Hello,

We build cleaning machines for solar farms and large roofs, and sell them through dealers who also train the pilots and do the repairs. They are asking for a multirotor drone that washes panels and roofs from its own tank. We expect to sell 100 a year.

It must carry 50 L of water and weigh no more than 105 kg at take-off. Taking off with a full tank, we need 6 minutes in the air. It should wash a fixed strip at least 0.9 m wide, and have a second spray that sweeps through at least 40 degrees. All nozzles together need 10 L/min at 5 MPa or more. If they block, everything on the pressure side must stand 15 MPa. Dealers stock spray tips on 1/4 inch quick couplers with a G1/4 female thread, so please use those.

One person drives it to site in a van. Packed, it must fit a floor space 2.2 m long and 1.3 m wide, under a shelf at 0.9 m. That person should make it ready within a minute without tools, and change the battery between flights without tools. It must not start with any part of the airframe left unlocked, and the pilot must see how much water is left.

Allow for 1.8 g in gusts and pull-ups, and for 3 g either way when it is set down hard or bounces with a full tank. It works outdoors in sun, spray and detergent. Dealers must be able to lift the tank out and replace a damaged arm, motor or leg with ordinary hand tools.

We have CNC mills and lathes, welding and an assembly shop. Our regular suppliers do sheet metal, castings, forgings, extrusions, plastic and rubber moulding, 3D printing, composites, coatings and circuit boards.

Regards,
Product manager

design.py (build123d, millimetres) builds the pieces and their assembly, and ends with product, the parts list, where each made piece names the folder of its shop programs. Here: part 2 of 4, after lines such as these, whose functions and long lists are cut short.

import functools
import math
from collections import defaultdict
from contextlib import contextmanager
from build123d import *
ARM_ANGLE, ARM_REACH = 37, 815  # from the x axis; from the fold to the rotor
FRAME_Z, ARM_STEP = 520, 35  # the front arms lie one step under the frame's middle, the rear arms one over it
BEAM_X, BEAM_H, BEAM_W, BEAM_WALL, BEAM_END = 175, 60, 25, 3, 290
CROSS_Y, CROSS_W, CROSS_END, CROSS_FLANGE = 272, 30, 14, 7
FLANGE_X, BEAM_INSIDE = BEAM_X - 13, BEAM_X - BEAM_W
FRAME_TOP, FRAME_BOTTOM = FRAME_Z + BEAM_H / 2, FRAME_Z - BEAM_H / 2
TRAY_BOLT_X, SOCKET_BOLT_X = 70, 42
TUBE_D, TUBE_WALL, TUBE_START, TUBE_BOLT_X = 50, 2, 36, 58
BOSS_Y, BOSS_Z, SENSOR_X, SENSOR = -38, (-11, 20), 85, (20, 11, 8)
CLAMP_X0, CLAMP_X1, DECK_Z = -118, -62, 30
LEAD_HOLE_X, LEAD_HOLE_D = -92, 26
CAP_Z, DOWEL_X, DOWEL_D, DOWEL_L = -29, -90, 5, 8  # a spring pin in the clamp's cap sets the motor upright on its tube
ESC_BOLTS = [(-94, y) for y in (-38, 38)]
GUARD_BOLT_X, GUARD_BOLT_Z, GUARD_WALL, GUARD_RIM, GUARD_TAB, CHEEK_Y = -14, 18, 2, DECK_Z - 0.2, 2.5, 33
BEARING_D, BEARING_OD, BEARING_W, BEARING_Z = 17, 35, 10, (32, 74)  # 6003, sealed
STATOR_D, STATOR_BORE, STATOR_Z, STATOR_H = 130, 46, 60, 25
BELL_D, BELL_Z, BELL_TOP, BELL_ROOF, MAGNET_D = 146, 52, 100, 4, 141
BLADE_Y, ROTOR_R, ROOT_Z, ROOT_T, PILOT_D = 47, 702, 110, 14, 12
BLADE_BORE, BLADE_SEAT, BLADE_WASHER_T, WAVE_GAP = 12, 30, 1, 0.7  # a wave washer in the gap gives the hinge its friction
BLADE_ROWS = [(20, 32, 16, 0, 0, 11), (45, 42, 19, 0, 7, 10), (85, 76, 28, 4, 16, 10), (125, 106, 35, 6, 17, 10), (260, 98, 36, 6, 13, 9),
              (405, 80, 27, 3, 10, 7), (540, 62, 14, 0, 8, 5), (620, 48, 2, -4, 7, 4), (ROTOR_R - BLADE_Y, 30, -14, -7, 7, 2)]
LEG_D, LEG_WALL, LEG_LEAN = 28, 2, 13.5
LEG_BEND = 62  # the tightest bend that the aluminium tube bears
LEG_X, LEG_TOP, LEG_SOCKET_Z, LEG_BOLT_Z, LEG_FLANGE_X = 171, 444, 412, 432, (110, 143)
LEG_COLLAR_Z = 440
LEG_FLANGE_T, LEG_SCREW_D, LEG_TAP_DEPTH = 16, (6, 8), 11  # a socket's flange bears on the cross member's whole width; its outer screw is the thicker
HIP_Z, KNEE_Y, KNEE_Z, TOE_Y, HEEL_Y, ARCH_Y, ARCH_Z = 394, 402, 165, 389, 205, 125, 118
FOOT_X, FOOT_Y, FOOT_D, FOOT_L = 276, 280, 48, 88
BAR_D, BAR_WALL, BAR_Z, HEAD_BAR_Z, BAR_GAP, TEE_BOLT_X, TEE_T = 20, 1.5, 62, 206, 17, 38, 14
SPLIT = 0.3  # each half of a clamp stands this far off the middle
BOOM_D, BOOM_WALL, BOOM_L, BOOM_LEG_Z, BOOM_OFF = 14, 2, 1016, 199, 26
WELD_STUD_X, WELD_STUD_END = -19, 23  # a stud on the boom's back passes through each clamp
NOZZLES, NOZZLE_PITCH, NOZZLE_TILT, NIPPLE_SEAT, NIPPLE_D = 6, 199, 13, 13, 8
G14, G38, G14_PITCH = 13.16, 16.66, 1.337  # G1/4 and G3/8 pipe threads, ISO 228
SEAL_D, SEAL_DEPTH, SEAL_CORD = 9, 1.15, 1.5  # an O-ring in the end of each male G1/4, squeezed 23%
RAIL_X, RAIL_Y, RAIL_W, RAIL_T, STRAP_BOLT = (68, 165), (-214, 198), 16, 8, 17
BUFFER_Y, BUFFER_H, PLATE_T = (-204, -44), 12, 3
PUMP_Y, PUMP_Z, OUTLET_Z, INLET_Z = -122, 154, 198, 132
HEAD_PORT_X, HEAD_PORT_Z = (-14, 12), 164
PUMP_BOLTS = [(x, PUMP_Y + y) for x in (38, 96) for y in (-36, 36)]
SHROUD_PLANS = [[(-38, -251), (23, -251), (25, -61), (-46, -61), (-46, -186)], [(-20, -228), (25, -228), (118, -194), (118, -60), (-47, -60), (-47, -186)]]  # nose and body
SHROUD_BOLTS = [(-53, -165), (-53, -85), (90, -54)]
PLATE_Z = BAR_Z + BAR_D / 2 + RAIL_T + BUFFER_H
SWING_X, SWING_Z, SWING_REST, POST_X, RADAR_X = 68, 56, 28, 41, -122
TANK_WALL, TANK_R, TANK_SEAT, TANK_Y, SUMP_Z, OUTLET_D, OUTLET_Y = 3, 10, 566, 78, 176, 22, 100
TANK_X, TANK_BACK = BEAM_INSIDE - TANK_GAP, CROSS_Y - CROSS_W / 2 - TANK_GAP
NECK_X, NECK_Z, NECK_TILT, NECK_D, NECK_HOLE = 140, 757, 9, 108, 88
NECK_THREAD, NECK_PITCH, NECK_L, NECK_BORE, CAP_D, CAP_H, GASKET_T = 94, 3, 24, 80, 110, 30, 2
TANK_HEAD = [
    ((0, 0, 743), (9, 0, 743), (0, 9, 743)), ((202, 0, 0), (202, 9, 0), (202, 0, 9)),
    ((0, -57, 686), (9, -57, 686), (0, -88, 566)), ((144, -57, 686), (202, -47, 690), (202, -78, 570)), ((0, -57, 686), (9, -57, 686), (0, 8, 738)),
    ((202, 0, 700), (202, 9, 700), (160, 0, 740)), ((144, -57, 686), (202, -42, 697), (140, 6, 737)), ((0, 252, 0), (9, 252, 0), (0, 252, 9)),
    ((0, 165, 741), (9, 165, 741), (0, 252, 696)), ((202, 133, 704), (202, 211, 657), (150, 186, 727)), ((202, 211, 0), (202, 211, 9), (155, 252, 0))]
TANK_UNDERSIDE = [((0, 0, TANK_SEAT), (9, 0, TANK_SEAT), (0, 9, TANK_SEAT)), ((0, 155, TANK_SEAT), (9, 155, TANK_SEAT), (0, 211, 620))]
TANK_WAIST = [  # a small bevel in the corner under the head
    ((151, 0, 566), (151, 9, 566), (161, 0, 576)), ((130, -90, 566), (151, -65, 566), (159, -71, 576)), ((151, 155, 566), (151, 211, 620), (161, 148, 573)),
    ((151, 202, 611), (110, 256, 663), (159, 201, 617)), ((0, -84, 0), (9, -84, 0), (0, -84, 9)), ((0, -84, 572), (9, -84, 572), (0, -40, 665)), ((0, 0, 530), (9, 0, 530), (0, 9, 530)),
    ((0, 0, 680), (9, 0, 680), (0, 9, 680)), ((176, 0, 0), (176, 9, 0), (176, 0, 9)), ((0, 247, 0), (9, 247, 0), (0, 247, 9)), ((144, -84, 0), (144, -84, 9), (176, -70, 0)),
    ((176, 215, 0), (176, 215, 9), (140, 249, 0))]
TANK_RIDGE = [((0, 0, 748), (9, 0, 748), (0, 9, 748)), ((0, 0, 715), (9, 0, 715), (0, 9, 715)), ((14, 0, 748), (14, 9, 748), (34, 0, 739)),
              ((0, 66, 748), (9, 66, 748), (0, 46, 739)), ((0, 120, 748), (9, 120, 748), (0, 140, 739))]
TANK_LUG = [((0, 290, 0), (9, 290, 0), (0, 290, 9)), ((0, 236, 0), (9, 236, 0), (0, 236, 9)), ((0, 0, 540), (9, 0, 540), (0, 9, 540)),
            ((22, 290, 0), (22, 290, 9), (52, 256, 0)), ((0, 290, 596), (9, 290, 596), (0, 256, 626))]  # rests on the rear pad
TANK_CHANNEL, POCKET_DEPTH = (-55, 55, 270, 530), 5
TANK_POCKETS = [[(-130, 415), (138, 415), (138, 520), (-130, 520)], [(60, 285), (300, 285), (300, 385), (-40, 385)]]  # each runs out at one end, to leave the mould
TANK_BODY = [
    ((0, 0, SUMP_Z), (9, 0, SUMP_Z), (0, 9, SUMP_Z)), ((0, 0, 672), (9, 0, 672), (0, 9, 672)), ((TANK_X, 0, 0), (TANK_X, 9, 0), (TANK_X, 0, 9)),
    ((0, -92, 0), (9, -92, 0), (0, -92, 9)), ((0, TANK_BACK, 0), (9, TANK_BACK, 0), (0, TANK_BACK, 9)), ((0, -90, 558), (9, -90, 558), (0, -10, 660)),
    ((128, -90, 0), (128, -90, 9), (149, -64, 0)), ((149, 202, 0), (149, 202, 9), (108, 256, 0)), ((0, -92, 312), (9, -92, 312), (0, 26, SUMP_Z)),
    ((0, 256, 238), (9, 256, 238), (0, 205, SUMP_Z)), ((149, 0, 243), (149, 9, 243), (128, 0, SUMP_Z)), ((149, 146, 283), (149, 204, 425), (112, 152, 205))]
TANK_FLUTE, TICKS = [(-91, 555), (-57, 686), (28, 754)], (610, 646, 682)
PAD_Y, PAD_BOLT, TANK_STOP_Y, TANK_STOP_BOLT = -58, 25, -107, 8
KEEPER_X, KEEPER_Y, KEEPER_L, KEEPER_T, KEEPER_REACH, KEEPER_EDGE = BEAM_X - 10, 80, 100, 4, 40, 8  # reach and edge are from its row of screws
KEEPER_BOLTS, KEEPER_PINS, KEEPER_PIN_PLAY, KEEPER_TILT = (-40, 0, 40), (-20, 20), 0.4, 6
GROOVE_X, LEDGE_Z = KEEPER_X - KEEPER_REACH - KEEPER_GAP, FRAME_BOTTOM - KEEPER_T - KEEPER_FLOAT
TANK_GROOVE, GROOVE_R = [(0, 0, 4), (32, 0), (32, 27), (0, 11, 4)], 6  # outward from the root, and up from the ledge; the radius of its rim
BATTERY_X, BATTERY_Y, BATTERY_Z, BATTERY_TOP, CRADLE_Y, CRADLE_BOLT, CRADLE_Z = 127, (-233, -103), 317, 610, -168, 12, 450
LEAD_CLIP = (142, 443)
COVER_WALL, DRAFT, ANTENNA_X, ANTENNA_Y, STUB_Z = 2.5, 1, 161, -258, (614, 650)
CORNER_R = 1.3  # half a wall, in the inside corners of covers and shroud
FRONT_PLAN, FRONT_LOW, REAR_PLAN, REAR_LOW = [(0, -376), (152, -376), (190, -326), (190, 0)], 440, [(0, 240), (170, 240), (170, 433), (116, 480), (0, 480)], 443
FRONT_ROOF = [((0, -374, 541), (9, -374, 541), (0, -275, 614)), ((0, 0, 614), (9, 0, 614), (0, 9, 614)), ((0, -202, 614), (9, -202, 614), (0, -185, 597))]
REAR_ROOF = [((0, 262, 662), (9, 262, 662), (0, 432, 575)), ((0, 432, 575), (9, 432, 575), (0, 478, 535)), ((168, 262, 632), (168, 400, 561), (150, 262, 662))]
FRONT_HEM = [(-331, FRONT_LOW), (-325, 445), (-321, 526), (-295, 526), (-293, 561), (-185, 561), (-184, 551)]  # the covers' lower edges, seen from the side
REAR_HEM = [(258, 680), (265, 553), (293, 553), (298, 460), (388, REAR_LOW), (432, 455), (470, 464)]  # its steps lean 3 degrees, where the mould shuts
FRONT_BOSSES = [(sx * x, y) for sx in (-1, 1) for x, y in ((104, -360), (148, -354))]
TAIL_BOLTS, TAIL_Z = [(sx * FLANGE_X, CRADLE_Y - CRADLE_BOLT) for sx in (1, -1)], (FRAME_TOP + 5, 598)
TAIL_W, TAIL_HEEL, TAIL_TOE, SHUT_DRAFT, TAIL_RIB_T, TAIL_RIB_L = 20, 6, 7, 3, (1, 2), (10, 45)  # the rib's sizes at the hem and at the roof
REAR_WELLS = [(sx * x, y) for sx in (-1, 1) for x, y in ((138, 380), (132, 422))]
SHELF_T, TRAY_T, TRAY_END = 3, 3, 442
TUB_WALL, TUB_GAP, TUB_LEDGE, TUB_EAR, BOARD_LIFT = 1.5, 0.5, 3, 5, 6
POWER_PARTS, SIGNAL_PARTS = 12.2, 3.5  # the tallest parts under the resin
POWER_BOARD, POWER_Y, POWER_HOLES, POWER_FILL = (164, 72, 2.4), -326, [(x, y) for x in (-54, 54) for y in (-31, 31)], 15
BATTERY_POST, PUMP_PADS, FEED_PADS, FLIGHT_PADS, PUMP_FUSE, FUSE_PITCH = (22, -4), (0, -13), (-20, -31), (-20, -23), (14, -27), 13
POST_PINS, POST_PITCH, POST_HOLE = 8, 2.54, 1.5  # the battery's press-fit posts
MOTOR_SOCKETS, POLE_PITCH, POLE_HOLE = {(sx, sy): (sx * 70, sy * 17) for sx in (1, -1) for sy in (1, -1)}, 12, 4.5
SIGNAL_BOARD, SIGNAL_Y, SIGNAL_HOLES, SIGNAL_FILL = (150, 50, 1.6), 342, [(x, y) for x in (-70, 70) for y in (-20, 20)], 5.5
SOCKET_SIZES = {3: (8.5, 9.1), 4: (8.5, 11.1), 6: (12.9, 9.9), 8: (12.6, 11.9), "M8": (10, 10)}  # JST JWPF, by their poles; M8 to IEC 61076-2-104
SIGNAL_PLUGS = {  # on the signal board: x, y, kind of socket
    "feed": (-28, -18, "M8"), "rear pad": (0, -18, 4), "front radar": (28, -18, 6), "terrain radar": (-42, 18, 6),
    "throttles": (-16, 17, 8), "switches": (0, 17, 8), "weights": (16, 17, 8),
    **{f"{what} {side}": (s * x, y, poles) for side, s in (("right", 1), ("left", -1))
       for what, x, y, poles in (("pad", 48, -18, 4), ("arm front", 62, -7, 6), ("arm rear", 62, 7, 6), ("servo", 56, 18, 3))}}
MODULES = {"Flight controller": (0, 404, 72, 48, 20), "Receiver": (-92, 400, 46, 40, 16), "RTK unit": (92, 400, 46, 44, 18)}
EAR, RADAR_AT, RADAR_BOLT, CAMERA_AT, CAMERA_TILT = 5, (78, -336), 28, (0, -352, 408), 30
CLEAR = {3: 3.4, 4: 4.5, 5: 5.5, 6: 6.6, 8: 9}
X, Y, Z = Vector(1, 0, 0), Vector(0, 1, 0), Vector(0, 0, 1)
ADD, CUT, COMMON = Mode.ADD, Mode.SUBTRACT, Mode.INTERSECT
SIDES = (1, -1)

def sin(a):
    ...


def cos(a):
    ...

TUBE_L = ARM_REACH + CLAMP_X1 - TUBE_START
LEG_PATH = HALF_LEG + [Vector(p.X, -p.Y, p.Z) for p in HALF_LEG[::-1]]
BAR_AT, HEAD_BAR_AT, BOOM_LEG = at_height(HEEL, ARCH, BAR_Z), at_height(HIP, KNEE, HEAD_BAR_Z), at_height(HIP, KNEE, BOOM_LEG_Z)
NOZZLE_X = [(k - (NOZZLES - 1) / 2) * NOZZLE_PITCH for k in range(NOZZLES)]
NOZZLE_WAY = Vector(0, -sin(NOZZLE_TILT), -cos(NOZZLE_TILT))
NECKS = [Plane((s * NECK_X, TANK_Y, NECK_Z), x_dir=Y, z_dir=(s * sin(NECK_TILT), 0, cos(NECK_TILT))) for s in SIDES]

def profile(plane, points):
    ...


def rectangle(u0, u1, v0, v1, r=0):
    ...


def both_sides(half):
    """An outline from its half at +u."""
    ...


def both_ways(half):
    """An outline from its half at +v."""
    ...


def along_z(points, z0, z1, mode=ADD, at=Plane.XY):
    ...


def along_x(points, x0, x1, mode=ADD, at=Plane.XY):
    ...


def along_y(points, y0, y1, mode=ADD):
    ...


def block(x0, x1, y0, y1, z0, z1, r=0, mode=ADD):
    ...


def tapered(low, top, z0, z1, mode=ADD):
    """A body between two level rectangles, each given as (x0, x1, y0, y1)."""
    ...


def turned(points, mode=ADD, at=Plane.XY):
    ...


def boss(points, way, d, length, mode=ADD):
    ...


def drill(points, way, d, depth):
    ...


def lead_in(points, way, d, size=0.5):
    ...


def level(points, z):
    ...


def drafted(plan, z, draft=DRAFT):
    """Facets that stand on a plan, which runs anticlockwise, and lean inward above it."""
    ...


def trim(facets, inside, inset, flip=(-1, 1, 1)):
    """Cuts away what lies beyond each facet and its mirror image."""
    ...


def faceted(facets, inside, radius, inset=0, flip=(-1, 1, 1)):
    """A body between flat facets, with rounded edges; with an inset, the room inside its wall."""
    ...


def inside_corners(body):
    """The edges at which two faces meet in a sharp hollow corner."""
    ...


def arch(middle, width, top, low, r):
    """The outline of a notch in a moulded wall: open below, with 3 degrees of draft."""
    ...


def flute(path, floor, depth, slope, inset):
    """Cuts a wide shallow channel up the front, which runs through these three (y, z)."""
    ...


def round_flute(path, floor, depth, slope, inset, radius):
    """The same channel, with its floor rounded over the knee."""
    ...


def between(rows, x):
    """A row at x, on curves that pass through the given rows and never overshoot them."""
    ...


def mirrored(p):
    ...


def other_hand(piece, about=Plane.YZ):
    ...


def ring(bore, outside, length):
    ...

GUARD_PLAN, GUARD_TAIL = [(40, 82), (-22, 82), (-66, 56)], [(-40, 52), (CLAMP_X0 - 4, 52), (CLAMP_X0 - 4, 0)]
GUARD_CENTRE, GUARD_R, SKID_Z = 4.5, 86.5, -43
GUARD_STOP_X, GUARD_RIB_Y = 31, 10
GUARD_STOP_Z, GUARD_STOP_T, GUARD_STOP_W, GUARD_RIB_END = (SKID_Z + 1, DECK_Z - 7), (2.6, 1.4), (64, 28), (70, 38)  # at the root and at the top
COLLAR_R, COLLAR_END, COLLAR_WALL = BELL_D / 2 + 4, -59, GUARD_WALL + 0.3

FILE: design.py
@functools.cache
def guard_body(inset):
    """The bowl under the motor, with its skid and its tail round the clamp; it runs on above its rim."""
    def slope(a, b):
        return (0, *a), (9, *a), (0, *b)

    plan = drafted(GUARD_PLAN, GUARD_RIM, -3)
    floors = [([slope((0, -32), (9, -32)), slope((48, -32), (74, -25)), ((-68, 0, 0), (-68, 9, 0), (-69, 0, 30))], (0, 0, 0)),
              ([slope((0, SKID_Z), (9, SKID_Z)), slope((27, SKID_Z), (42, -24)), ((34, 0, SKID_Z), (34, 9, SKID_Z), (31, 0, -30))], (60, 0, 0))]
    with BuildPart() as part:
        for facets, inside in floors:
            with BuildPart():
                turned([(0, -50), (GUARD_R - 12.5 - inset, -50), (GUARD_R - inset, GUARD_RIM), (GUARD_R - inset, GUARD_RIM + 5), (0, GUARD_RIM + 5)], at=Plane((GUARD_CENTRE, 0, 0)))
                trim(plan + facets, inside, inset, (1, -1, 1))
        for floor, front in ((-32, -50), (-41, -84)):
            with BuildPart():
                block(-130, -40, -60, 60, -50, GUARD_RIM + 5)
                end = ((front, 0, -41), (front, 9, -41), (front + 4, 0, -32))
                trim(drafted(GUARD_TAIL, GUARD_RIM, -1) + [slope((0, floor), (9, floor)), slope((35, -41), (51, -10)), end], (-100, 0, 0), inset, (1, -1, 1))
    return part.part


def tube_notch():
    with BuildPart() as part:
        along_x([(-30, GUARD_RIM + 1), (-25.5, -26.5, 26.5), (25.5, -26.5, 26.5), (30, GUARD_RIM + 1)], -160, CLAMP_X0)
    return part.part


def guard_shell():
    """The guard as moulded."""
    with BuildPart() as part:
        add(guard_body(0))
        add(guard_body(GUARD_WALL), mode=CUT)
        split(bisect_by=Plane.XY.offset(GUARD_RIM), keep=Keep.BOTTOM)
        add(tube_notch(), mode=CUT)
        for s in SIDES:  # two tabs stand on the floor
            with BuildPart():
                along_y([(GUARD_BOLT_X + t * x, z, r) for t, x, z, r in ((-1, 20, -31, 0), (1, 20, -31, 0), (1, 7, GUARD_BOLT_Z + 7, 5), (-1, 7, GUARD_BOLT_Z + 7, 5))], -50, 50)
                along_x([(s * (CHEEK_Y + y), z) for y, z in ((-0.35, -31), (GUARD_TAB + 0.45, -31), (GUARD_TAB - 0.15, 30), (0.25, 30))], -50, 50, COMMON)
        with BuildPart():
            tapered(*[(GUARD_STOP_X - t / 2, GUARD_STOP_X + t / 2, -w / 2, w / 2) for t, w in zip(GUARD_STOP_T, GUARD_STOP_W)], *GUARD_STOP_Z)
            for y in (-GUARD_RIB_Y, GUARD_RIB_Y):
                tapered(*[(GUARD_STOP_X, end, y - t / 2, y + t / 2) for t, end in zip(GUARD_STOP_T, GUARD_RIB_END)], *GUARD_STOP_Z)
            add(guard_body(GUARD_WALL / 2), mode=COMMON)
        drill([(x, 0, -45) for x in (-100, 0, 55)], Z, 6, 16)  # drains
    return part.part


def make_motor_guard():
    with BuildPart() as part:
        add(guard_shell())
        for s in SIDES:
            drill([(GUARD_BOLT_X, s * (CHEEK_Y - 1), GUARD_BOLT_Z)], Y * s, CLEAR[4], GUARD_TAB + 2)
            drill([(GUARD_BOLT_X, s * 60, GUARD_BOLT_Z)], Y * s, 9, 30)
    return part.part


def collar_body(inset):
    with BuildPart() as part:
        for z, x, r in ((GUARD_RIM, GUARD_CENTRE, GUARD_R), (BELL_Z - 2, 0, COLLAR_R)):
            with BuildSketch(Plane((x, 0, z))):
                Circle(r - inset)
        loft(ruled=True)
        trim(drafted(GUARD_PLAN, GUARD_RIM, 3) + drafted([(COLLAR_END, 60), (COLLAR_END, 0)], GUARD_RIM, 3)[:not inset], (0, 0, 40), inset, (1, -1, 1))
    return part.part


def make_guard_collar():  # a piece of its own, so that the bowl leaves its core
    with BuildPart() as part:
        add(collar_body(0))
        add(collar_body(COLLAR_WALL), mode=CUT)
    return part.part


# ---- Landing gear
def make_leg_socket():
    """Its origin lies on the leg's axis, at the frame's underside."""
    low, seat = LEG_SOCKET_Z - FRAME_BOTTOM, LEG_TOP - FRAME_BOTTOM
    with BuildPart() as part:
        along_z(both_ways([(19, 19, 10), (-19, 19, 10)]), low, 0)
        for s in SIDES:  # the step over its collar
            block(-19, 19, s * 16.5, s * 19, LEG_COLLAR_Z - FRAME_BOTTOM, 0, mode=CUT)
        along_z(both_ways([(0, 16.5), (-16, 16.5), (LEG_FLANGE_X[0] - LEG_X - 9, CROSS_W / 2, 6)]), -LEG_FLANGE_T, 0)
        block(BEAM_X - LEG_X - 0.5, 30, -30, 30, seat + 3, 0, mode=CUT)
        drill([(0, 0, low)], Z, LEG_D + 0.1, seat - low)
        lead_in([(0, 0, low)], Z, LEG_D + 0.1)
        drill([(0, -19, LEG_BOLT_Z - FRAME_BOTTOM)], Y, CLEAR[5], 38)
        for x, d in zip(LEG_FLANGE_X, LEG_SCREW_D):
            drill([(x - LEG_X, 0, 0)], -Z, CLEAR[d], LEG_FLANGE_T)
    return part.part


def make_landing_tube():
    with BuildPart() as part:
        with BuildLine() as path:
            FilletPolyline(*LEG_PATH, radius=LEG_BEND)
        with BuildSketch(Plane(LEG_PATH[0], z_dir=-Z)):
            Circle(LEG_D / 2)
            Circle(LEG_D / 2 - LEG_WALL, mode=CUT)
        sweep(path=path.line)
        drill([(LEG_X, s * CROSS_Y - LEG_D / 2, LEG_BOLT_Z) for s in SIDES], Y, CLEAR[5], LEG_D)
    return part.part


def make_foot():
    r, h = FOOT_D / 2, FOOT_L / 2
    half = [(LEG_D / 2, h), (r, h, 6), (r, 16.5), (r - 2, 15), (r, 13.5)]
    with BuildPart() as part:
        turned(both_ways(half))
    return part.part


def bar_length(end):
    return 2 * (end.X - BAR_GAP)


def bar(end):
    with BuildPart() as part:
        boss([(-bar_length(end) / 2, 0, 0)], X, BAR_D, bar_length(end))
        drill([(-end.X, 0, 0)], X, BAR_D - 2 * BAR_WALL, 2 * end.X)
        drill([(s * (end.X - TEE_BOLT_X), 0, -BAR_D) for s in SIDES], Z, CLEAR[4], 2 * BAR_D)
    return part.part


def make_crossbar():
    return bar(BAR_AT)


PEG_D, PEG_WAY = 5, Vector(0, HIP_Z - KNEE_Z, CROSS_Y - KNEE_Y).normalized()  # straight down, in the head bar's own axes
PEG_HOLES = [X * s * POST_X - PEG_WAY * (BAR_D / 2) for s in SIDES]  # for the head box


def make_head_bar():
    with BuildPart() as part:
        add(bar(HEAD_BAR_AT))
        drill(PEG_HOLES, PEG_WAY, PEG_D, BAR_D / 2)
    return part.part


TEE_LEG = Vector(sin(LEG_LEAN), cos(LEG_LEAN), 0)  # the bar runs along +x, the leg rises toward +y
TEE_BOLTS = [(TEE_BOLT_X, 0), (24, 17), (17, -18)]


@functools.cache
def make_tee_half_a():
    with BuildPart() as part:
        boss([TEE_LEG * -20], TEE_LEG, LEG_D + 6, 40)
        boss([(0, 0, 0)], X, BAR_D + 6, 48)
        along_z([(8, 18), (27, 23, 4), (48, 12), (48, -12), (20, -25, 4), (0, -20)], 0, 4)
        boss(level(TEE_BOLTS, 0), Z, 10, TEE_T)
        split(bisect_by=Plane.XY.offset(SPLIT))
        drill([TEE_LEG * -40], TEE_LEG, LEG_D + 0.05, 80)
        drill([(0, 0, 0)], X, BAR_D, 50)  # it opens into the leg's bore; the bolt places the bar
        drill(level(TEE_BOLTS, 0), Z, CLEAR[4], 20)
        drill(level(TEE_BOLTS, TEE_T), Z, 9, 8)
    return part.part


def make_tee_half_b():
    return other_hand(make_tee_half_a(), Plane.XY)


# ---- Wash gear
RAIL_CROSS_HOLES = [(RAIL_W / 2, BAR_AT.Y + s * 7, RAIL_T / 2) for s in SIDES]


def make_pump_rail():
    with BuildPart() as part:
        block(-RAIL_W / 2, RAIL_W / 2, *RAIL_Y, 0, RAIL_T)
        drill([(0, s * BAR_AT.Y + t * STRAP_BOLT, 0) for s in SIDES for t in SIDES], Z, 4, RAIL_T)
        drill([(0, y, 0) for y in BUFFER_Y], Z, 5, RAIL_T)
        drill(RAIL_CROSS_HOLES, -X, 4, RAIL_W)
    return part.part


STRAP_Z = -14


def make_bar_strap():
    """Draws a 20 mm bar against the flat face above it."""
    with BuildPart() as part:
        along_x(both_sides([(STRAP_BOLT + 6, STRAP_Z), (STRAP_BOLT + 6, BAR_D / 2 - 1)]), -8, 8)
        along_x(rectangle(-BAR_D / 2, BAR_D / 2, 0, BAR_D), -8, 8, CUT)
        drill([(-8, 0, 0)], X, BAR_D, 16)
        drill([(0, s * STRAP_BOLT, STRAP_Z) for s in SIDES], Z, CLEAR[4], 30)
    return part.part


def make_pump_plate():
    with BuildPart() as part:
        along_z([(-60, -187, 6), (52, -187, 6), (56, -215, 4), (177, -215, 6), (177, -193, 4), (112, -184, 8), (112, -62, 8), (177, -55, 4), (177, -33, 6), (56, -33, 4), (52, -56, 6), (-60, -56, 6)], 0, PLATE_T)
        block(-34, 24, -166, -78, 0, PLATE_T, 8, CUT)
        block(50, 84, -150, -94, 0, PLATE_T, 8, CUT)
        drill([(x, y, 0) for x in RAIL_X for y in BUFFER_Y] + level(PUMP_BOLTS, 0), Z, CLEAR[5], PLATE_T)
        drill(level(SHROUD_BOLTS, 0), Z, 3, PLATE_T)
    return part.part


SHROUD_LOW, LEAD_X = PLATE_Z + PLATE_T, 56
SHROUD_ROOF = [((21, 0, 222), (21, 9, 222), (101, 0, 246)), ((0, 0, 246), (9, 0, 246), (0, 9, 246)), ((0, -90, 246), (9, -90, 246), (0, -62, 228))]
SHROUD_HUMP = drafted([(30, -140), (98, -140), (98, -82), (30, -82), (30, -140)], 216, 12) + [((0, 0, 250), (9, 0, 250), (0, 9, 250)), ((0, 0, 212), (9, 0, 212), (0, 9, 212))]


@functools.cache
def shroud_body(inset):
    with BuildPart() as part:
        for plan, drop, inside in zip(SHROUD_PLANS, (1, 0), (0, 40)):
            roof = [[(x, y, z - drop) for x, y, z in facet] for facet in SHROUD_ROOF]
            add(faceted(drafted(plan + plan[:1], SHROUD_LOW) + roof, (inside, PUMP_Y, 150), 12, inset, (1, 1, 1)))
        split(bisect_by=Plane.XY.offset(SHROUD_LOW - 10))
        add(faceted(SHROUD_HUMP, (64, -112, 232), 6, inset, (1, 1, 1)))
        fillet(inside_corners(part.solid()), CORNER_R + inset)
    return part.part


def shroud_hem():
    """All that lies below the shroud's edge, with the notches for outlet, motor, hoses and lead."""
    with BuildPart() as part:
        block(-200, 300, -400, 100, -400, SHROUD_LOW)
        along_y(arch(-5, 34, OUTLET_Z + 12, 60, 12), -300, -240)
        along_x(arch(PUMP_Y, 96, PUMP_Z + 50, 60, 48), 108, 200)
        along_y(arch(-1, 50, HEAD_PORT_Z + 13, 60, 8), -72, 0)
        along_y(arch(LEAD_X, 9, 216, 60, 4), -72, 0)
    return part.part


def shroud_vents():
    with BuildPart() as part:
        for x in (56, 70):
            along_y([(x, 166), (x + 5, 166), (x + 17, 190), (x + 12, 190)], -300, -190)
    return part.part


def make_pump_shroud():
    with BuildPart() as part:
        add(shroud_body(0))
        for x, y in SHROUD_BOLTS:  # feet
            block(x - 8, x + 8, y - 8, y + 8, SHROUD_LOW, SHROUD_LOW + COVER_WALL, 1.5)
        fillet(ShapeList(inside_corners(part.solid())).group_by(Axis.Z)[-1], CORNER_R)
        add(shroud_body(COVER_WALL), mode=CUT)
        add([shroud_hem(), shroud_vents()], mode=CUT)
        drill(level(SHROUD_BOLTS, SHROUD_LOW), Z, CLEAR[3], COVER_WALL)
    return part.part


def make_boom():
    with BuildPart() as part:
        boss([(-BOOM_L / 2, 0, 0)], X, BOOM_D, BOOM_L)
        drill([(-BOOM_L / 2, 0, 0)], X, BOOM_D - 2 * BOOM_WALL, BOOM_L)
        drill([(x, 0, 0) for x in NOZZLE_X], NOZZLE_WAY, NIPPLE_D, BOOM_D)
        drill([(0, 0, 0)], Z, NIPPLE_D, BOOM_D)
    return part.part


BOOM_PLUG = [(0, -4), (4.45, -4), (4.95, -3.5), (4.95, 0), (BOOM_D / 2, 0), (BOOM_D / 2, 2), (BOOM_D / 2 - 1, 3), (0, 3)]
NIPPLE_BORE, NIPPLE_END = 4, NIPPLE_SEAT + 11
NIPPLE = [(NIPPLE_D / 2 - 0.55, 3), (NIPPLE_D / 2 - 0.05, 3.5), (NIPPLE_D / 2 - 0.05, BOOM_D / 2), (5.5, BOOM_D / 2), (5.5, NIPPLE_SEAT + 2), (G14 / 2, NIPPLE_SEAT + 2), (G14 / 2, NIPPLE_END - 1), (G14 / 2 - 1, NIPPLE_END)]


def make_boom_plug():
    with BuildPart() as part:
        turned(BOOM_PLUG)
    return part.part


def make_boom_nipple():
    """G1/4 male, for a quick coupler. Its origin lies on the boom's axis."""
    with BuildPart() as part:
        turned([(NIPPLE_BORE / 2, 3), *NIPPLE, (NIPPLE_BORE / 2, NIPPLE_END)])
        drill([(0, 0, NIPPLE_END)], -Z, SEAL_D, SEAL_DEPTH)
    return part.part


SADDLE = Plane((0, 0, 0), x_dir=(cos(LEG_LEAN), sin(LEG_LEAN), 0), z_dir=Z).shift_origin(Vector(sin(LEG_LEAN), -cos(LEG_LEAN), 0) * 13)
SADDLE_BOLT, SADDLE_EAR, CLAMP_EAR, CLAMP_BACK = 22, 6, 7, 10


def saddle(at, ear):
    """Half of a clamp round the leg, which runs along y."""
    across = Plane(at.origin, x_dir=at.x_dir, z_dir=-at.y_dir)
    along_z(both_sides([(SADDLE_BOLT + 6, SPLIT), (SADDLE_BOLT + 6, ear, 1), (LEG_D / 2 + 3, ear), (LEG_D / 2 + 3, LEG_D / 2 + 3.5, 16 - ear)]), -8, 8, at=across)
    drill([at.from_local_coords((0, -60, 0))], at.y_dir, LEG_D, 120)
    drill([at.from_local_coords((s * SADDLE_BOLT, 0, 0)) for s in SIDES], Z, CLEAR[4], ear)


@functools.cache
def make_boom_clamp_right():
    """x runs along the boom and z from the leg toward it."""
    with BuildPart() as part:
        along_z([(-24, 8), (-24, -9), (-6, -20), (13, -16), (20, -7), (20, 8)], CLAMP_BACK, BOOM_OFF - BOOM_D / 2 - 0.5)
        for x in (-24, 4):  # two jaws that spring over the boom
            boss([(x, 0, BOOM_OFF)], X, BOOM_D + 3.2, 16)
        drill([(-30, 0, BOOM_OFF)], X, BOOM_D, 60)
        along_x(both_sides([(6.5, BOOM_OFF), (6.5, BOOM_OFF + 3), (9, BOOM_OFF + 9)]), -30, 30, CUT)
        saddle(SADDLE, CLAMP_EAR)
        drill([(WELD_STUD_X, 0, BOOM_OFF)], -Z, 6.5, BOOM_D / 2 + 1.5)
        drill([(WELD_STUD_X, 0, BOOM_OFF)], -Z, CLEAR[4], BOOM_OFF - CLAMP_BACK)
    return part.part


def make_boom_clamp_left():
    return other_hand(make_boom_clamp_right())


def make_boom_clamp_cap():
    with BuildPart() as part:
        saddle(Plane.XY, SADDLE_EAR)
    return part.part


SERVO, SERVO_BOLT, SERVO_OFF, HEAD_FACE = (40, 20, 38), 24, 10, 18  # standard servo: 40 x 20 case, ears 48 apart, shaft 10 off centre


def make_head_box():
    """Its origin lies on the head bar's axis; the servos go in from +y."""
    z0, z1, mid = SWING_Z - 22, SWING_Z + 42, SWING_Z + SERVO_OFF
    with BuildPart() as part:
        along_y(rectangle(-SWING_X - 14, SWING_X + 14, z0, z1, 5), -16, HEAD_FACE)
        along_y(rectangle(14 - SWING_X, SWING_X - 14, z0 + 3, z1 - 2.5, 3), -16, HEAD_FACE - 2.5, CUT)
        for s in SIDES:
            along_x([(-23, BAR_D / 2), (23, BAR_D / 2), (23, 20), (HEAD_FACE, z0 + 2), (-16, z0 + 2), (-23, 20)], s * POST_X - 6, s * POST_X + 6)
            drill([(s * POST_X, t * STRAP_BOLT, BAR_D / 2) for t in SIDES], Z, 5, 9)
            turned([(0, BAR_D / 2), (PEG_D / 2 - 0.1, BAR_D / 2), (PEG_D / 2 - 0.1, 7), (PEG_D / 2 - 0.6, 6.5), (0, 6.5)], at=Plane((s * POST_X, 0, 0)))
            along_y(rectangle(s * SWING_X - 10.3, s * SWING_X + 10.3, mid - 20.3, mid + 20.3), -13, HEAD_FACE, CUT)
            drill([(s * SWING_X, HEAD_FACE, mid + t * SERVO_BOLT) for t in SIDES], -Y, 2.4, 10)
            drill([(s * SWING_X, -20, mid + 10)], Y, 8, 10)
    return part.part


STEM_D, STEM_BORE, STEM_TOP, STEM_END, STEM_OFF, HORN_Y, HORN_BOLT = 14, 6, 28, -88, 13, 32, 13


def make_stem_holder():
    """Screwed to the servo's horn; z runs along the servo's shaft."""
    with BuildPart() as part:
        along_z(rectangle(-18, 18, -10, 10, 4), 0, 4)
        along_y(rectangle(-9.5, 9.5, 0, STEM_OFF + 9.5, 4), -10, 10)
        drill([(0, -10, STEM_OFF)], Y, STEM_D + 0.2, 20)
        drill([(s * HORN_BOLT, 0, 0) for s in SIDES], Z, CLEAR[3], 4)
    return part.part


STEM_RELIEF = (11.2, 3)  # diameter, width
STEM = [(G14 / 2 - 1, STEM_END), (G14 / 2, STEM_END + 1), (G14 / 2, STEM_END + 11), (STEM_D / 2, STEM_END + 11), (STEM_D / 2, STEM_TOP - 11), (G14 / 2, STEM_TOP - 11), (G14 / 2, STEM_TOP - 1), (G14 / 2 - 1, STEM_TOP)]


def make_stem():  # G1/4 male at both ends
    with BuildPart() as part:
        turned([(STEM_BORE / 2, STEM_END), *STEM, (STEM_BORE / 2, STEM_TOP)])
        for z in (STEM_END + 11 - STEM_RELIEF[1], STEM_TOP - 11):
            turned(rectangle(STEM_RELIEF[0] / 2, STEM_D, z, z + STEM_RELIEF[1]), CUT)
        drill([(0, 0, STEM_END)], Z, SEAL_D, SEAL_DEPTH)
        drill([(0, 0, STEM_TOP)], -Z, SEAL_D, SEAL_DEPTH)
    return part.part


# ---- Tank
def recess(plane, outline, inset, depth=POCKET_DEPTH, r=16):
    """Cuts a shallow pocket with sloping sides into a flat wall; the plane's z points into the tank."""
    with BuildSketch() as mouth:
        add(profile(Plane.XY, [(*p[:2], r) for p in outline]))
        offset(amount=1 + inset * math.sqrt(2))
    extrude(plane.offset(-1) * mouth.sketch.face(), depth + 1 + inset, dir=plane.z_dir, taper=45, mode=CUT)


def keeper_groove(side, inset):
    """Cuts the groove along one side. It runs out at both ends, to leave the mould, and its roof slopes, so that the tank drains."""
    with BuildSketch(Plane.XZ.offset(-TANK_BACK)) as section:
        add(profile(Plane.XY, [(side * (GROOVE_X + x), LEDGE_Z + z, *r) for x, z, *r in TANK_GROOVE[::side]]))
        if inset:
            offset(amount=inset)
    extrude(section.sketch, 2 * TANK_BACK, dir=-Y, mode=CUT)

@functools.cache
def tank_body(inset):
    """The tank as moulded, closed all round; with the wall as inset, the room inside."""
    head = (0, TANK_Y, 650)
    with BuildPart() as part:
        add(faceted(TANK_HEAD + TANK_UNDERSIDE, head, TANK_R, inset))
        add(faceted(TANK_WAIST, head, 7, inset))
        flute(TANK_FLUTE, 52, 12, 3, inset)
        add([faceted(TANK_BODY, (0, TANK_Y, 400), TANK_R, inset), faceted(TANK_RIDGE, (0, 90, 730), TANK_R, inset)])
        with BuildPart():
            add(faceted(TANK_LUG, (0, 260, 580), TANK_R, inset))
            along_x([(230, TANK_SEAT - 28 + 1.4 * inset), (258 - 0.4 * inset, TANK_SEAT + inset), (300, TANK_SEAT + inset), (300, 500), (230, 500)], -90, 90, CUT)
        for s, neck in zip(SIDES, NECKS):
            with BuildPart() as shoulder:
                with BuildSketch(neck.offset(-inset)):
                    Circle(NECK_D / 2 - 0.8 * inset)
                with BuildSketch(neck.offset(-52)), Locations((0, s * 16)):
                    Circle(NECK_D / 2 + 17 - 1.1 * inset)
                loft(ruled=True)
                fillet(shoulder.faces().sort_by(Axis.Z)[-1].edges(), 6 - inset)
            for outline in TANK_POCKETS:
                recess(Plane((s * TANK_X, 0, 0), x_dir=Y, z_dir=X * -s), [(y, -s * z) for y, z in outline], inset)
            keeper_groove(s, inset)
            fillet(part.edges(Select.NEW), GROOVE_R - inset)
        recess(Plane((0, TANK_BACK, 0), x_dir=X, z_dir=-Y), rectangle(*TANK_CHANNEL), inset)
        a, b, c = [Vector(p) for p in TANK_HEAD[3]]
        cheek = Plane(c, x_dir=b - a, z_dir=(b - a).cross(c - b))
        for plane in (cheek, Plane(mirrored(c), x_dir=mirrored(b - a), z_dir=mirrored(cheek.z_dir))):  # a shallow panel low on each front corner
            up = math.copysign(1, plane.y_dir.Z)
            recess(plane, rectangle(-48, -14, up * 14, up * 54), inset, 1.5, 8)
        (y0, z0), (y1, z1), _ = TANK_FLUTE
        for z in TICKS if not inset else ():  # the level scale
            y = y0 + (y1 - y0) * (z - z0) / (z1 - z0) + 12.4
            along_x([(y + 0.4, z - 2), (y - 0.7, z - 1), (y - 0.3, z + 1), (y + 1.4, z + 2)], 4, 46)
        if not inset:  # and the rib that it starts from
            along_z([(-1, 13), (0, 11), (2, 11), (3, 13)], 30, 128, at=Plane((0, y0, z0), x_dir=X, z_dir=(0, y1 - y0, z1 - z0)))
    return part.part


def make_tank():
    with BuildPart() as part:
        add(tank_body(0))
        add(tank_body(TANK_WALL), mode=CUT)
        for neck in NECKS:
            drill([neck.origin], -neck.z_dir, NECK_HOLE, 6)
        drill([(0, OUTLET_Y, SUMP_Z)], Z, OUTLET_D, 6)
    return part.part


NECK_SPIGOT = [(NECK_HOLE / 2 - 0.6, -4), (NECK_HOLE / 2 - 0.1, -3.5), (NECK_HOLE / 2 - 0.1, 0)]
NECK_OUT = [(NECK_THREAD / 2 - 2, NECK_L), (NECK_THREAD / 2, NECK_L - 2), (NECK_THREAD / 2, 2), (NECK_D / 2 - 4.5, 2), (NECK_D / 2 - 4.5, 0)]
NECK_RELIEF = (NECK_THREAD - 5, 2, 8)  # diameter, from, to


def make_tank_neck():  # spin-welded on, as the mould makes no thread
    d, z0, z1 = NECK_RELIEF
    with BuildPart() as part:
        turned([(NECK_BORE / 2, NECK_L), *NECK_OUT, *NECK_SPIGOT[::-1], (NECK_BORE / 2, -4)])
        turned(rectangle(d / 2, NECK_THREAD / 2, z0, z1), CUT)
    return part.part


CAP_RIM, CAP_ROOF, CAP_RELIEF = 2.5, NECK_L + GASKET_T - 0.3, 6  # the gasket is squeezed by 0.3
CAP_SEAM_R, CAP_SEAM_Z, CAP_SLOT_X, CAP_SLOT_Z, CAP_SLOT_CUTTER = 52, (15, 16), 75, (4.5, 8.5), 50  # a seam round the grips, and a slot in the rim


def make_tank_cap():
    r = CAP_D / 2
    with BuildPart() as part:
        along_z([(q * cos(a + b), q * sin(a + b), corner) for a in range(0, 360, 45) for q, b, corner in ((r - 2, 3, 4.5), (r + 1, 9, 2), (r + 1, 36, 2), (r - 2, 42, 4.5))], CAP_RIM, CAP_H)
        with Locations((0, 0, CAP_H)), PolarLocations(34, 4, 45):
            Box(26, 8, 4, align=(Align.CENTER, Align.CENTER, Align.MIN))
        boss([(0, 0, CAP_H)], Z, 22, 4)
        drill([(0, 0, CAP_RIM)], Z, NECK_THREAD, CAP_ROOF - CAP_RIM)
        drill([(0, 0, CAP_ROOF - CAP_RELIEF)], Z, NECK_THREAD + 1, CAP_RELIEF)
        drill([(0, 0, NECK_L)], Z, 2, 12)  # vent
        turned(rectangle(CAP_SEAM_R, CAP_D, *CAP_SEAM_Z), CUT)
        boss([(-CAP_SLOT_X, 0, CAP_SLOT_Z[0])], Z, CAP_SLOT_CUTTER, CAP_SLOT_Z[1] - CAP_SLOT_Z[0], CUT)
    return part.part


def make_cap_gasket():
    return ring(NECK_BORE - 2, NECK_THREAD - 1.5, GASKET_T)  # the cap's thread keeps it in


# ---- Battery bay, covers and electronics
def make_battery_guide():
    """Hangs on a beam's top flange; a rib of the battery slides down it onto a stop."""
    face, back, stop = BATTERY_X + 1 - FLANGE_X, BEAM_X - BEAM_W - 0.3 - FLANGE_X, CRADLE_Z + 10 - FRAME_TOP
    with BuildPart() as part:
        along_y([(face, stop - 10), (face + 12, stop - 10), (back, -BEAM_H - 2), (back, 0), (11, 0), (11, 5), (face, 5)], -20, 20)
        along_x(both_sides([(10.3, stop), (10.3, -3), (14, 5)]), face, face + 8.5, CUT)
        for s in SIDES:
            along_x(rectangle(s * 1.5, s * 17, -BEAM_H + 4, -6, 3), face + 12, back, CUT)
        drill([(0, s * CRADLE_BOLT, 0) for s in SIDES], Z, CLEAR[4], 5)
        x, z = LEAD_CLIP[0] - FLANGE_X, LEAD_CLIP[1] - FRAME_TOP  # a clip under its foot keeps the pump's lead out of the battery's way
        along_y([(x - 6.5, stop - 9), (x - 6.5, z - 6.5, 5), (x + 6.5, z - 6.5, 5), (x + 6.5, z + 6.5), (x - 3, stop - 4)], -6, 6)
        drill([(x, -6, z)], Y, 8.2, 12)
        block(x - 3.2, x + 3.2, -6, 6, z - 7, z, mode=CUT)
    return part.part


def make_tank_stop():
    """Hangs on a beam's top flange, 2 mm ahead of the tank's corner, and keeps the tank off the battery."""
    back = BEAM_X - BEAM_W - 0.3 - FLANGE_X
    with BuildPart() as part:
        along_z(both_ways([(back, 31), (-21, 31, 2), (-31, 18.5, 2)]), -30, 5)
        block(back - 1, 11, -15, 15, 0, 5)
        block(-27, back - 4, -18, 18, -30, 0, 3, CUT)
        drill([(0, s * TANK_STOP_BOLT, 0) for s in SIDES], Z, CLEAR[4], 5)
    return part.part


def make_tank_keeper():
    """Its origin lies under its middle screw; the tank is at -x."""
    with BuildPart() as part:
        block(-KEEPER_REACH, KEEPER_EDGE, -KEEPER_L / 2, KEEPER_L / 2, 0, KEEPER_T, 5)
        drill([(0, y, 0) for y in KEEPER_BOLTS], Z, CLEAR[4], KEEPER_T)
        drill([(0, y, 0) for y in KEEPER_PINS], Z, DOWEL_D + KEEPER_PIN_PLAY, KEEPER_T)
    return part.part


@functools.cache
def front_cover_body(inset):
    (_, y), top = FRONT_PLAN[0], STUB_Z[1] - inset
    with BuildPart() as part:
        add(faceted(drafted(FRONT_PLAN, FRONT_LOW) + FRONT_ROOF, (0, -280, 520), 4, inset))
        for s in SIDES:
            turned([(0, 600), (22 - inset, 600), (17 - inset, top, 4 - inset), (0, top)], at=Plane((s * ANTENNA_X, ANTENNA_Y, 0)))
        fillet(inside_corners(part.solid()), CORNER_R + inset)
        round_flute([(y - 10 * sin(DRAFT), FRONT_LOW - 10), (y + 101 * sin(DRAFT), 541), (-275, 614)], 88, 4, 1.5, inset, 4)
        along_x([(-175, 546), (-190, 622), (600, 622), (600, 546)], -200, 200, CUT)
    return part.part


def front_cover_hem():
    with BuildPart() as part:
        along_x([(-450, FRONT_LOW), *FRONT_HEM, (600, FRONT_HEM[-1][1]), (600, 0), (-450, 0)], -250, 250)
        along_y(arch(0, 74, 480, 430, 3), -450, -360)
    return part.part


def tail_leg(inset):
    """A leg of the front cover about its screw, filled over its foot; with the wall as inset, the room over the foot."""
    low, top = (z + inset for z in TAIL_Z)
    heel, high = inset - TAIL_HEEL - COVER_WALL, top - TAIL_Z[0]
    lean, spread = (high * math.tan(math.radians(a)) for a in (DRAFT, SHUT_DRAFT))
    with BuildPart() as part:
        along_x([(heel, low, CORNER_R + COVER_WALL - inset), (TAIL_TOE, low), (TAIL_TOE, top), (heel - lean, top)], -TAIL_W, TAIL_W)
        along_y(both_sides([(TAIL_W / 2, TAIL_Z[0]), (TAIL_W / 2 + spread, top)]), -TAIL_W, TAIL_W, COMMON)
    return part.part


def make_front_cover():
    with BuildPart() as room:
        add(front_cover_body(COVER_WALL))
        for x, y in FRONT_BOSSES:
            turned([(3, FRAME_BOTTOM), (5, FRAME_BOTTOM), (5.7, FRAME_BOTTOM + 70), (2.4, FRAME_BOTTOM + 70), (3, FRAME_BOTTOM + 8)], CUT, Plane((x, y, 0)))
            fillet(room.edges(Select.NEW).sort_by(SortBy.LENGTH)[-1], CORNER_R)
        for x, y in TAIL_BOLTS:
            tapered(*[(x - t / 2, x + t / 2, y - reach, y - TAIL_HEEL) for t, reach in zip(TAIL_RIB_T, TAIL_RIB_L)], FRONT_HEM[-2][1], STUB_Z[0], CUT)
    with BuildPart() as part:
        add(front_cover_body(0))
        add([room.part, front_cover_hem()], mode=CUT)
        along_z(both_sides([(0, -296), (88, -296), (96, -282), (96, -256), (BATTERY_X + 4, -240), (BATTERY_X + 4, -170)]), 560, 660, CUT)  # the battery goes in from above
        with Locations(*TAIL_BOLTS):
            add(tail_leg(0))
            add(tail_leg(COVER_WALL), mode=CUT)
        drill(level(TAIL_BOLTS, TAIL_Z[0]), Z, CLEAR[4], COVER_WALL)
    return part.part


@functools.cache
def rear_cover_body(inset):
    with BuildPart() as part:
        add(faceted(drafted(REAR_PLAN, REAR_LOW) + REAR_ROOF, (0, 350, 520), 4, inset))
        for x, y in REAR_WELLS:
            floor = FRAME_BOTTOM + COVER_WALL - inset
            turned([(0, floor), (5 + inset, floor, CORNER_R), (7.6 + inset, floor + 140), (0, floor + 140)], CUT, Plane((x, y, 0)))
            fillet(part.edges(Select.NEW), CORNER_R + COVER_WALL - inset)
    return part.part


def rear_cover_hem():
    with BuildPart() as part:
        along_x([(-200, 0), (-200, REAR_HEM[0][1]), *REAR_HEM, (550, REAR_HEM[-1][1]), (550, 0)], -250, 250)
    return part.part


def make_rear_cover():
    with BuildPart() as part:
        add(rear_cover_body(0))
        add([rear_cover_body(COVER_WALL), rear_cover_hem()], mode=CUT)
        block(-54, 54, 240, 297, 560, 700, 8, CUT)  # the tank lifts out through this notch
        drill(level(REAR_WELLS, FRAME_BOTTOM), Z, CLEAR[4], COVER_WALL)
    return part.part


PLUG_AT, PLUG_BOX_Z, PLUG_BOLTS = Vector(0, -324, 445), 404, [(s * 28, -336) for s in SIDES]


def tub_ears(size, y):
    return [(sx * (size[0] / 2 + TUB_GAP + TUB_WALL + TUB_EAR), y + sy * (size[1] / 2 - 12)) for sx in SIDES for sy in SIDES]


RADAR_BOLTS = [(RADAR_AT[0] + s * RADAR_BOLT, RADAR_AT[1] + 5) for s in SIDES]
SHELF_TAPS = tub_ears(POWER_BOARD, POWER_Y) + RADAR_BOLTS
PUMP_LEAD = (PUMP_PADS[0], POWER_Y + PUMP_PADS[1])


def make_power_shelf():
    with BuildPart() as part:
        along_z(both_sides([(92, -259, 4), (96, -296, 6), (150, -322, 6), (162, -336, 4), (162, -354, 4), (151, -369, 4), (100, -369, 4), (94, -365, 4)]), 0, SHELF_T)
        drill([(s * TRAY_BOLT_X, -CROSS_Y, 0) for s in SIDES] + level(FRONT_BOSSES, 0), Z, CLEAR[5], SHELF_T)
        drill(level(PLUG_BOLTS, 0), Z, CLEAR[4], SHELF_T)
        drill(level(SHELF_TAPS, 0), Z, 3, SHELF_T)
        drill(level([PUMP_LEAD], 0), Z, 16, SHELF_T)
    return part.part


def tub(size, fill):
    """Its origin lies under the board's middle."""
    x, y, top = size[0] / 2 + TUB_GAP, size[1] / 2 + TUB_GAP, BOARD_LIFT + size[2] + fill + 1
    with BuildPart() as part:
        block(-x - TUB_WALL, x + TUB_WALL, -y - TUB_WALL, y + TUB_WALL, 0, top, 2)
        block(-x, x, -y, y, TUB_WALL, top, mode=CUT)
        for ear_x, ear_y in tub_ears(size, 0):
            block(math.copysign(x + 0.5, ear_x), ear_x + math.copysign(4.5, ear_x), ear_y - 5, ear_y + 5, 0, 3)
        drill(level(tub_ears(size, 0), 0), Z, CLEAR[3], 3)
        for s in SIDES:
            block(s * (x - TUB_LEDGE), s * x, -y, y, 0, BOARD_LIFT)
    return part.part


def make_power_tub():
    heads = [(x, y - POWER_Y, 0) for x, y in PLUG_BOLTS + RADAR_BOLTS[1:]]
    with BuildPart() as part:
        add(tub(POWER_BOARD, POWER_FILL))
        boss(heads, Z, 12, 4)  # blisters over the screws of plug box and radar
        drill(heads, Z, 9, 2.6)
        drill(level([PUMP_PADS], 0), Z, 8.1, TUB_WALL)  # the pump's lead stops this hole
    return part.part


def make_signal_tub():
    return tub(SIGNAL_BOARD, SIGNAL_FILL)


def potting(size, parts, fill, windows):
    """The resin fills the tub to this height over the board; only what lies over the parts is drawn"""
    x, y = size[0] / 2 + TUB_GAP, size[1] / 2 + TUB_GAP
    with BuildPart() as part:
        block(-x, x, -y, y, parts, fill)
        for u, v, length, width in windows:
            block(u - length / 2, u + length / 2, v - width / 2, v + width / 2, 0, fill, mode=CUT)
    return part.part


MOTOR_SOCKET, FUSE_HOLDER, BATTERY_LEAD_D = (16, 30, 18), (26, 12, 26), 12


def make_power_potting():
    with BuildPart() as part:
        add(potting(POWER_BOARD, POWER_PARTS, POWER_FILL, [(*at, *MOTOR_SOCKET[:2]) for at in MOTOR_SOCKETS.values()] + [(*PUMP_FUSE, *FUSE_HOLDER[:2])]))
        drill([(s * BATTERY_POST[0], BATTERY_POST[1], 0) for s in SIDES], Z, BATTERY_LEAD_D, POWER_FILL)
        drill(level([FEED_PADS, FLIGHT_PADS], 0), Z, 5, POWER_FILL)
    return part.part


def make_signal_potting():
    return potting(SIGNAL_BOARD, SIGNAL_PARTS, SIGNAL_FILL, [(x, y, *[size + 0.4 for size in SOCKET_SIZES[kind]]) for x, y, kind in SIGNAL_PLUGS.values()])


def make_plug_box():
    """The ribbed box under the nose; it holds the socket for the pump's lead, and the camera."""
    top = FRAME_BOTTOM - SHELF_T
    with BuildPart() as part:
        along_x([(PLUG_AT.Y, top), (-367, top), (-356, PLUG_BOX_Z), (PLUG_AT.Y, PLUG_BOX_Z)], -36, 36)
        for x in (-33, -10, 13):
            for z0, z1 in ((408, 434), (437, 458), (461, 483)):
                along_y(rectangle(x, x + 20, z0, z1), -370, -351, CUT)
        along_y(rectangle(-12.1, 12.1, PLUG_AT.Z - 7.1, PLUG_AT.Z + 7.1), PLUG_AT.Y - 22, PLUG_AT.Y, CUT)
        block(-18, 18, -348, -327, PLUG_AT.Z + 7.1, top, 3, CUT)
        block(-33, 33, -348, -327, PLUG_BOX_Z, PLUG_AT.Z - 10, 3, CUT)
        drill(level(PLUG_BOLTS, top), -Z, 5, 12)
        along_y(rectangle(-10, 10, CAMERA_AT[2], 434), -352, -347, CUT)
        block(-4, 4, -328, PLUG_AT.Y, PLUG_BOX_Z, 424, mode=CUT)
        drill([CAMERA_AT], -Z, CLEAR[3], 4)
    return part.part


TRAY_BEND, TRAY_LIP, TRAY_LIP_X, TRAY_X = 3, 18, 124, 150
TRAY_FLAT_X, TRAY_SIDE_Y = TRAY_X - TRAY_BEND, (BEAM_END + TRAY_T + TRAY_BEND, 428)
TRAY_OUTLINE = [(90, 259, 4), (90, TRAY_SIDE_Y[0], 6), (TRAY_FLAT_X, TRAY_SIDE_Y[0]), (TRAY_FLAT_X, TRAY_SIDE_Y[1]), (140, TRAY_SIDE_Y[1]), (140, TRAY_END - 6, 4), (TRAY_LIP_X, TRAY_END - 6), (TRAY_LIP_X, TRAY_END)]
TRAY_WINDOWS = [(-64, 64, 324, 360), (-132, -94, 312, 364), (94, 132, 312, 364)]
TRAY_SIDE_H, TAB_Z, TAB_END = 45, (21, 45), 167  # from the tray's underside
TAB_BOLT = (FLANGE_X, FRAME_Z - FRAME_BOTTOM + TRAY_T)


def tray_holes():
    """Clearance holes by size, and the tapped M3 holes."""
    clear = [(s * TRAY_BOLT_X, CROSS_Y, CLEAR[5]) for s in SIDES] + [(x, y, CLEAR[4]) for x, y in REAR_WELLS]
    tapped = [(x + s * (length / 2 + EAR), y) for x, y, length, _, _ in MODULES.values() for s in SIDES] + tub_ears(SIGNAL_BOARD, SIGNAL_Y)
    return clear, tapped


def make_avionics_tray():
    """Its sides are deep brackets, screwed to the beams' ends: it rings at over 100 Hz, and the rotors turn at 38 at most."""
    t, r, (y0, y1) = TRAY_T, TRAY_BEND, TRAY_SIDE_Y
    clear, tapped = tray_holes()
    with BuildPart() as side:
        along_y([(TRAY_FLAT_X - 1, 0), (TRAY_X + t, 0, r + t), (TRAY_X + t, TRAY_SIDE_H), (TRAY_X, TRAY_SIDE_H), (TRAY_X, t, r), (TRAY_FLAT_X - 1, t)], y0, y1)
        along_x([(y0 + 24, TRAY_SIDE_H), (y1, TRAY_LIP), (y1, TRAY_SIDE_H)], TRAY_X, TRAY_X + t, CUT)
        along_z([(TRAY_X, y0 + 1), (TRAY_X, BEAM_END, r + t), (TAB_END, BEAM_END), (TAB_END, BEAM_END + t), (TRAY_X + t, BEAM_END + t, r), (TRAY_X + t, y0 + 1)], *TAB_Z)
        drill([(TAB_BOLT[0], BEAM_END, TAB_BOLT[1])], Y, CLEAR[4], t)
    with BuildPart() as part:
        along_z(both_sides(TRAY_OUTLINE), 0, t)
        add([side.part, other_hand(side.part)])
        along_x([(TRAY_END - 1, 0), (TRAY_END + r + t, 0, r + t), (TRAY_END + r + t, TRAY_LIP), (TRAY_END + r, TRAY_LIP), (TRAY_END + r, t, r), (TRAY_END - 1, t)], -TRAY_LIP_X, TRAY_LIP_X)
        for window in TRAY_WINDOWS:
            block(*window, 0, t, 6, CUT)
        for x, y, d in clear:
            drill([(x, y, 0)], Z, d, t)
        drill(level(tapped, 0), Z, 3, t)
    return part.part


def bare_board(size, holes):
    with BuildPart() as part:
        block(-size[0] / 2, size[0] / 2, -size[1] / 2, size[1] / 2, 0, size[2])
        drill(level(holes, 0), Z, 3.2, size[2])
    return part.part


def make_power_board():
    thickness = POWER_BOARD[2]
    with BuildPart() as part:
        add(bare_board(POWER_BOARD, POWER_HOLES))
        drill([(PUMP_PADS[0] + s * 3.6, PUMP_PADS[1], 0) for s in SIDES], Z, 3, thickness)
        drill([(PUMP_FUSE[0] + s * FUSE_PITCH / 2, PUMP_FUSE[1], 0) for s in SIDES], Z, 2.5, thickness)
        drill([(x, y + s * POLE_PITCH / 2, 0) for x, y in MOTOR_SOCKETS.values() for s in SIDES], Z, POLE_HOLE, thickness)
        with Locations(*[(s * BATTERY_POST[0], BATTERY_POST[1]) for s in SIDES]), GridLocations(POST_PITCH, POST_PITCH, POST_PINS, POST_PINS):
            Cylinder(POST_HOLE / 2, 2 * thickness, mode=CUT)
    return part.part


def make_signal_board():
    return bare_board(SIGNAL_BOARD, SIGNAL_HOLES)


# ---- Bought units, drawn from the outside only
def make_arm_tube():
    with BuildPart() as part:
        boss([(TUBE_START, 0, 0)], X, TUBE_D, TUBE_L)
        drill([(TUBE_START, 0, 0)], X, TUBE_D - 2 * TUBE_WALL, TUBE_L)
        drill([(TUBE_BOLT_X, 0, -TUBE_D)], Z, 5.1, 2 * TUBE_D)
        drill([(ARM_REACH + LEAD_HOLE_X, 0, 0)], Z, LEAD_HOLE_D, TUBE_D)  # the leads rise here
        drill([(ARM_REACH + DOWEL_X, 0, 0)], -Z, DOWEL_D + 0.1, TUBE_D)
        drill([(SENSOR_X, -TUBE_D, 0)], Y, 5, 2 * TUBE_D)  # for the arm sensor's lead
    return part.part


@functools.cache
def make_blade_ccw():
    """Its origin lies on the bolt, in the middle of the root."""
    with BuildPart() as part:
        first, last = BLADE_ROWS[0][0], BLADE_ROWS[-1][0]
        for k in range(26):
            x, chord, edge, rise, pitch, thick = between(BLADE_ROWS, first + (last - first) * k / 25)
            camber = 0.03 * chord * min(pitch / 7, 1)
            shape = [(0.04, 0.27), (0.15, 0.44), (0.33, 0.5), (0.55, 0.43), (0.8, 0.24), (1, 0.04)]
            upper, lower = [[(-f * chord, 4 * camber * f * (1 - f) + s * max(g * thick, 0.3)) for f, g in shape] for s in SIDES]
            with BuildSketch(Plane((x, edge, rise), x_dir=(0, cos(pitch), sin(pitch)), z_dir=X)):
                with BuildLine():
                    Spline(*upper[::-1], (0, 0), *lower)
                    Line(lower[-1], upper[-1])
                make_face()
        loft()
        along_z([(-19, -19, 18.5), (12, -19, 30), (26, -17), (26, 17), (12, 19, 30), (-19, 19, 18.5)], -ROOT_T / 2, ROOT_T / 2)
        drill([(0, 0, -ROOT_T / 2)], Z, BLADE_BORE, ROOT_T)
    return part.part


def make_blade_cw():
    return other_hand(make_blade_ccw(), Plane.XZ)


def make_stator():
    r, z0, z1 = STATOR_D / 2, STATOR_Z, STATOR_Z + STATOR_H
    with BuildPart() as part:
        turned(rectangle(STATOR_BORE / 2, r, z0, z1))
        turned(rectangle(47, r - 3, z0 - 5, z1 + 5, 3))  # windings
        with Locations((0, 0, z0)), PolarLocations(36, 8):
            Cylinder(9, STATOR_H, align=(Align.CENTER, Align.CENTER, Align.MIN), mode=CUT)
        with Locations((0, 0, z0)), PolarLocations(r, 36):
            Box(5, 2.5, STATOR_H, align=(Align.CENTER, Align.CENTER, Align.MIN), mode=CUT)
    return part.part


def make_magnet_ring():
    return ring(STATOR_D + 1.4, MAGNET_D, STATOR_H + 4)


def make_bearing_inner():
    return ring(BEARING_D, 22.8, BEARING_W)


def make_bearing_outer():
    with BuildPart() as part:
        turned(both_ways([(22.9 / 2, BEARING_W / 2 - 0.3), (14.6, BEARING_W / 2 - 0.3), (14.6, BEARING_W / 2), (BEARING_OD / 2, BEARING_W / 2)]), at=Plane.XY.offset(BEARING_W / 2))
    return part.part


ESC_SEAT = DECK_Z + 12


def make_speed_controller():
    with BuildPart() as part:
        along_x(both_sides([(52, DECK_Z), (52, 54), (42, 64)]), -122, -62)
        for y in range(-36, 37, 8):
            along_y([(-120, 62), (-116, 70), (-84, 70), (-78, 62)], y - 1.5, y + 1.5)
        along_y([(-122, 31), (-137, 33, 3), (-139, 57, 3), (-122, 62)], -30, 30)
        for s in SIDES:  # seams round the case, and ribs on its nose
            for z in (38, 46):
                block(-122, -62, s * 51.2, s * 52, z, z + 1.2, mode=CUT)
        for z in (39, 45, 51):
            block(-140, -136, -24, 24, z - 1, z + 1, mode=CUT)
        drill([(0, 0, 0)], Z, BELL_D + 8, 80)
        drill(level(ESC_BOLTS, DECK_Z), Z, CLEAR[4], 50)
        drill(level(ESC_BOLTS, ESC_SEAT), Z, 8.5, 40)
    return part.part


def make_arm_sensor():
    length, width, height = SENSOR
    with BuildPart() as part:
        block(-length / 2, length / 2, -width / 2, width / 2, 0, height, 1)
    return part.part


BATTERY_HEAD, PORT_Z = 574, 564
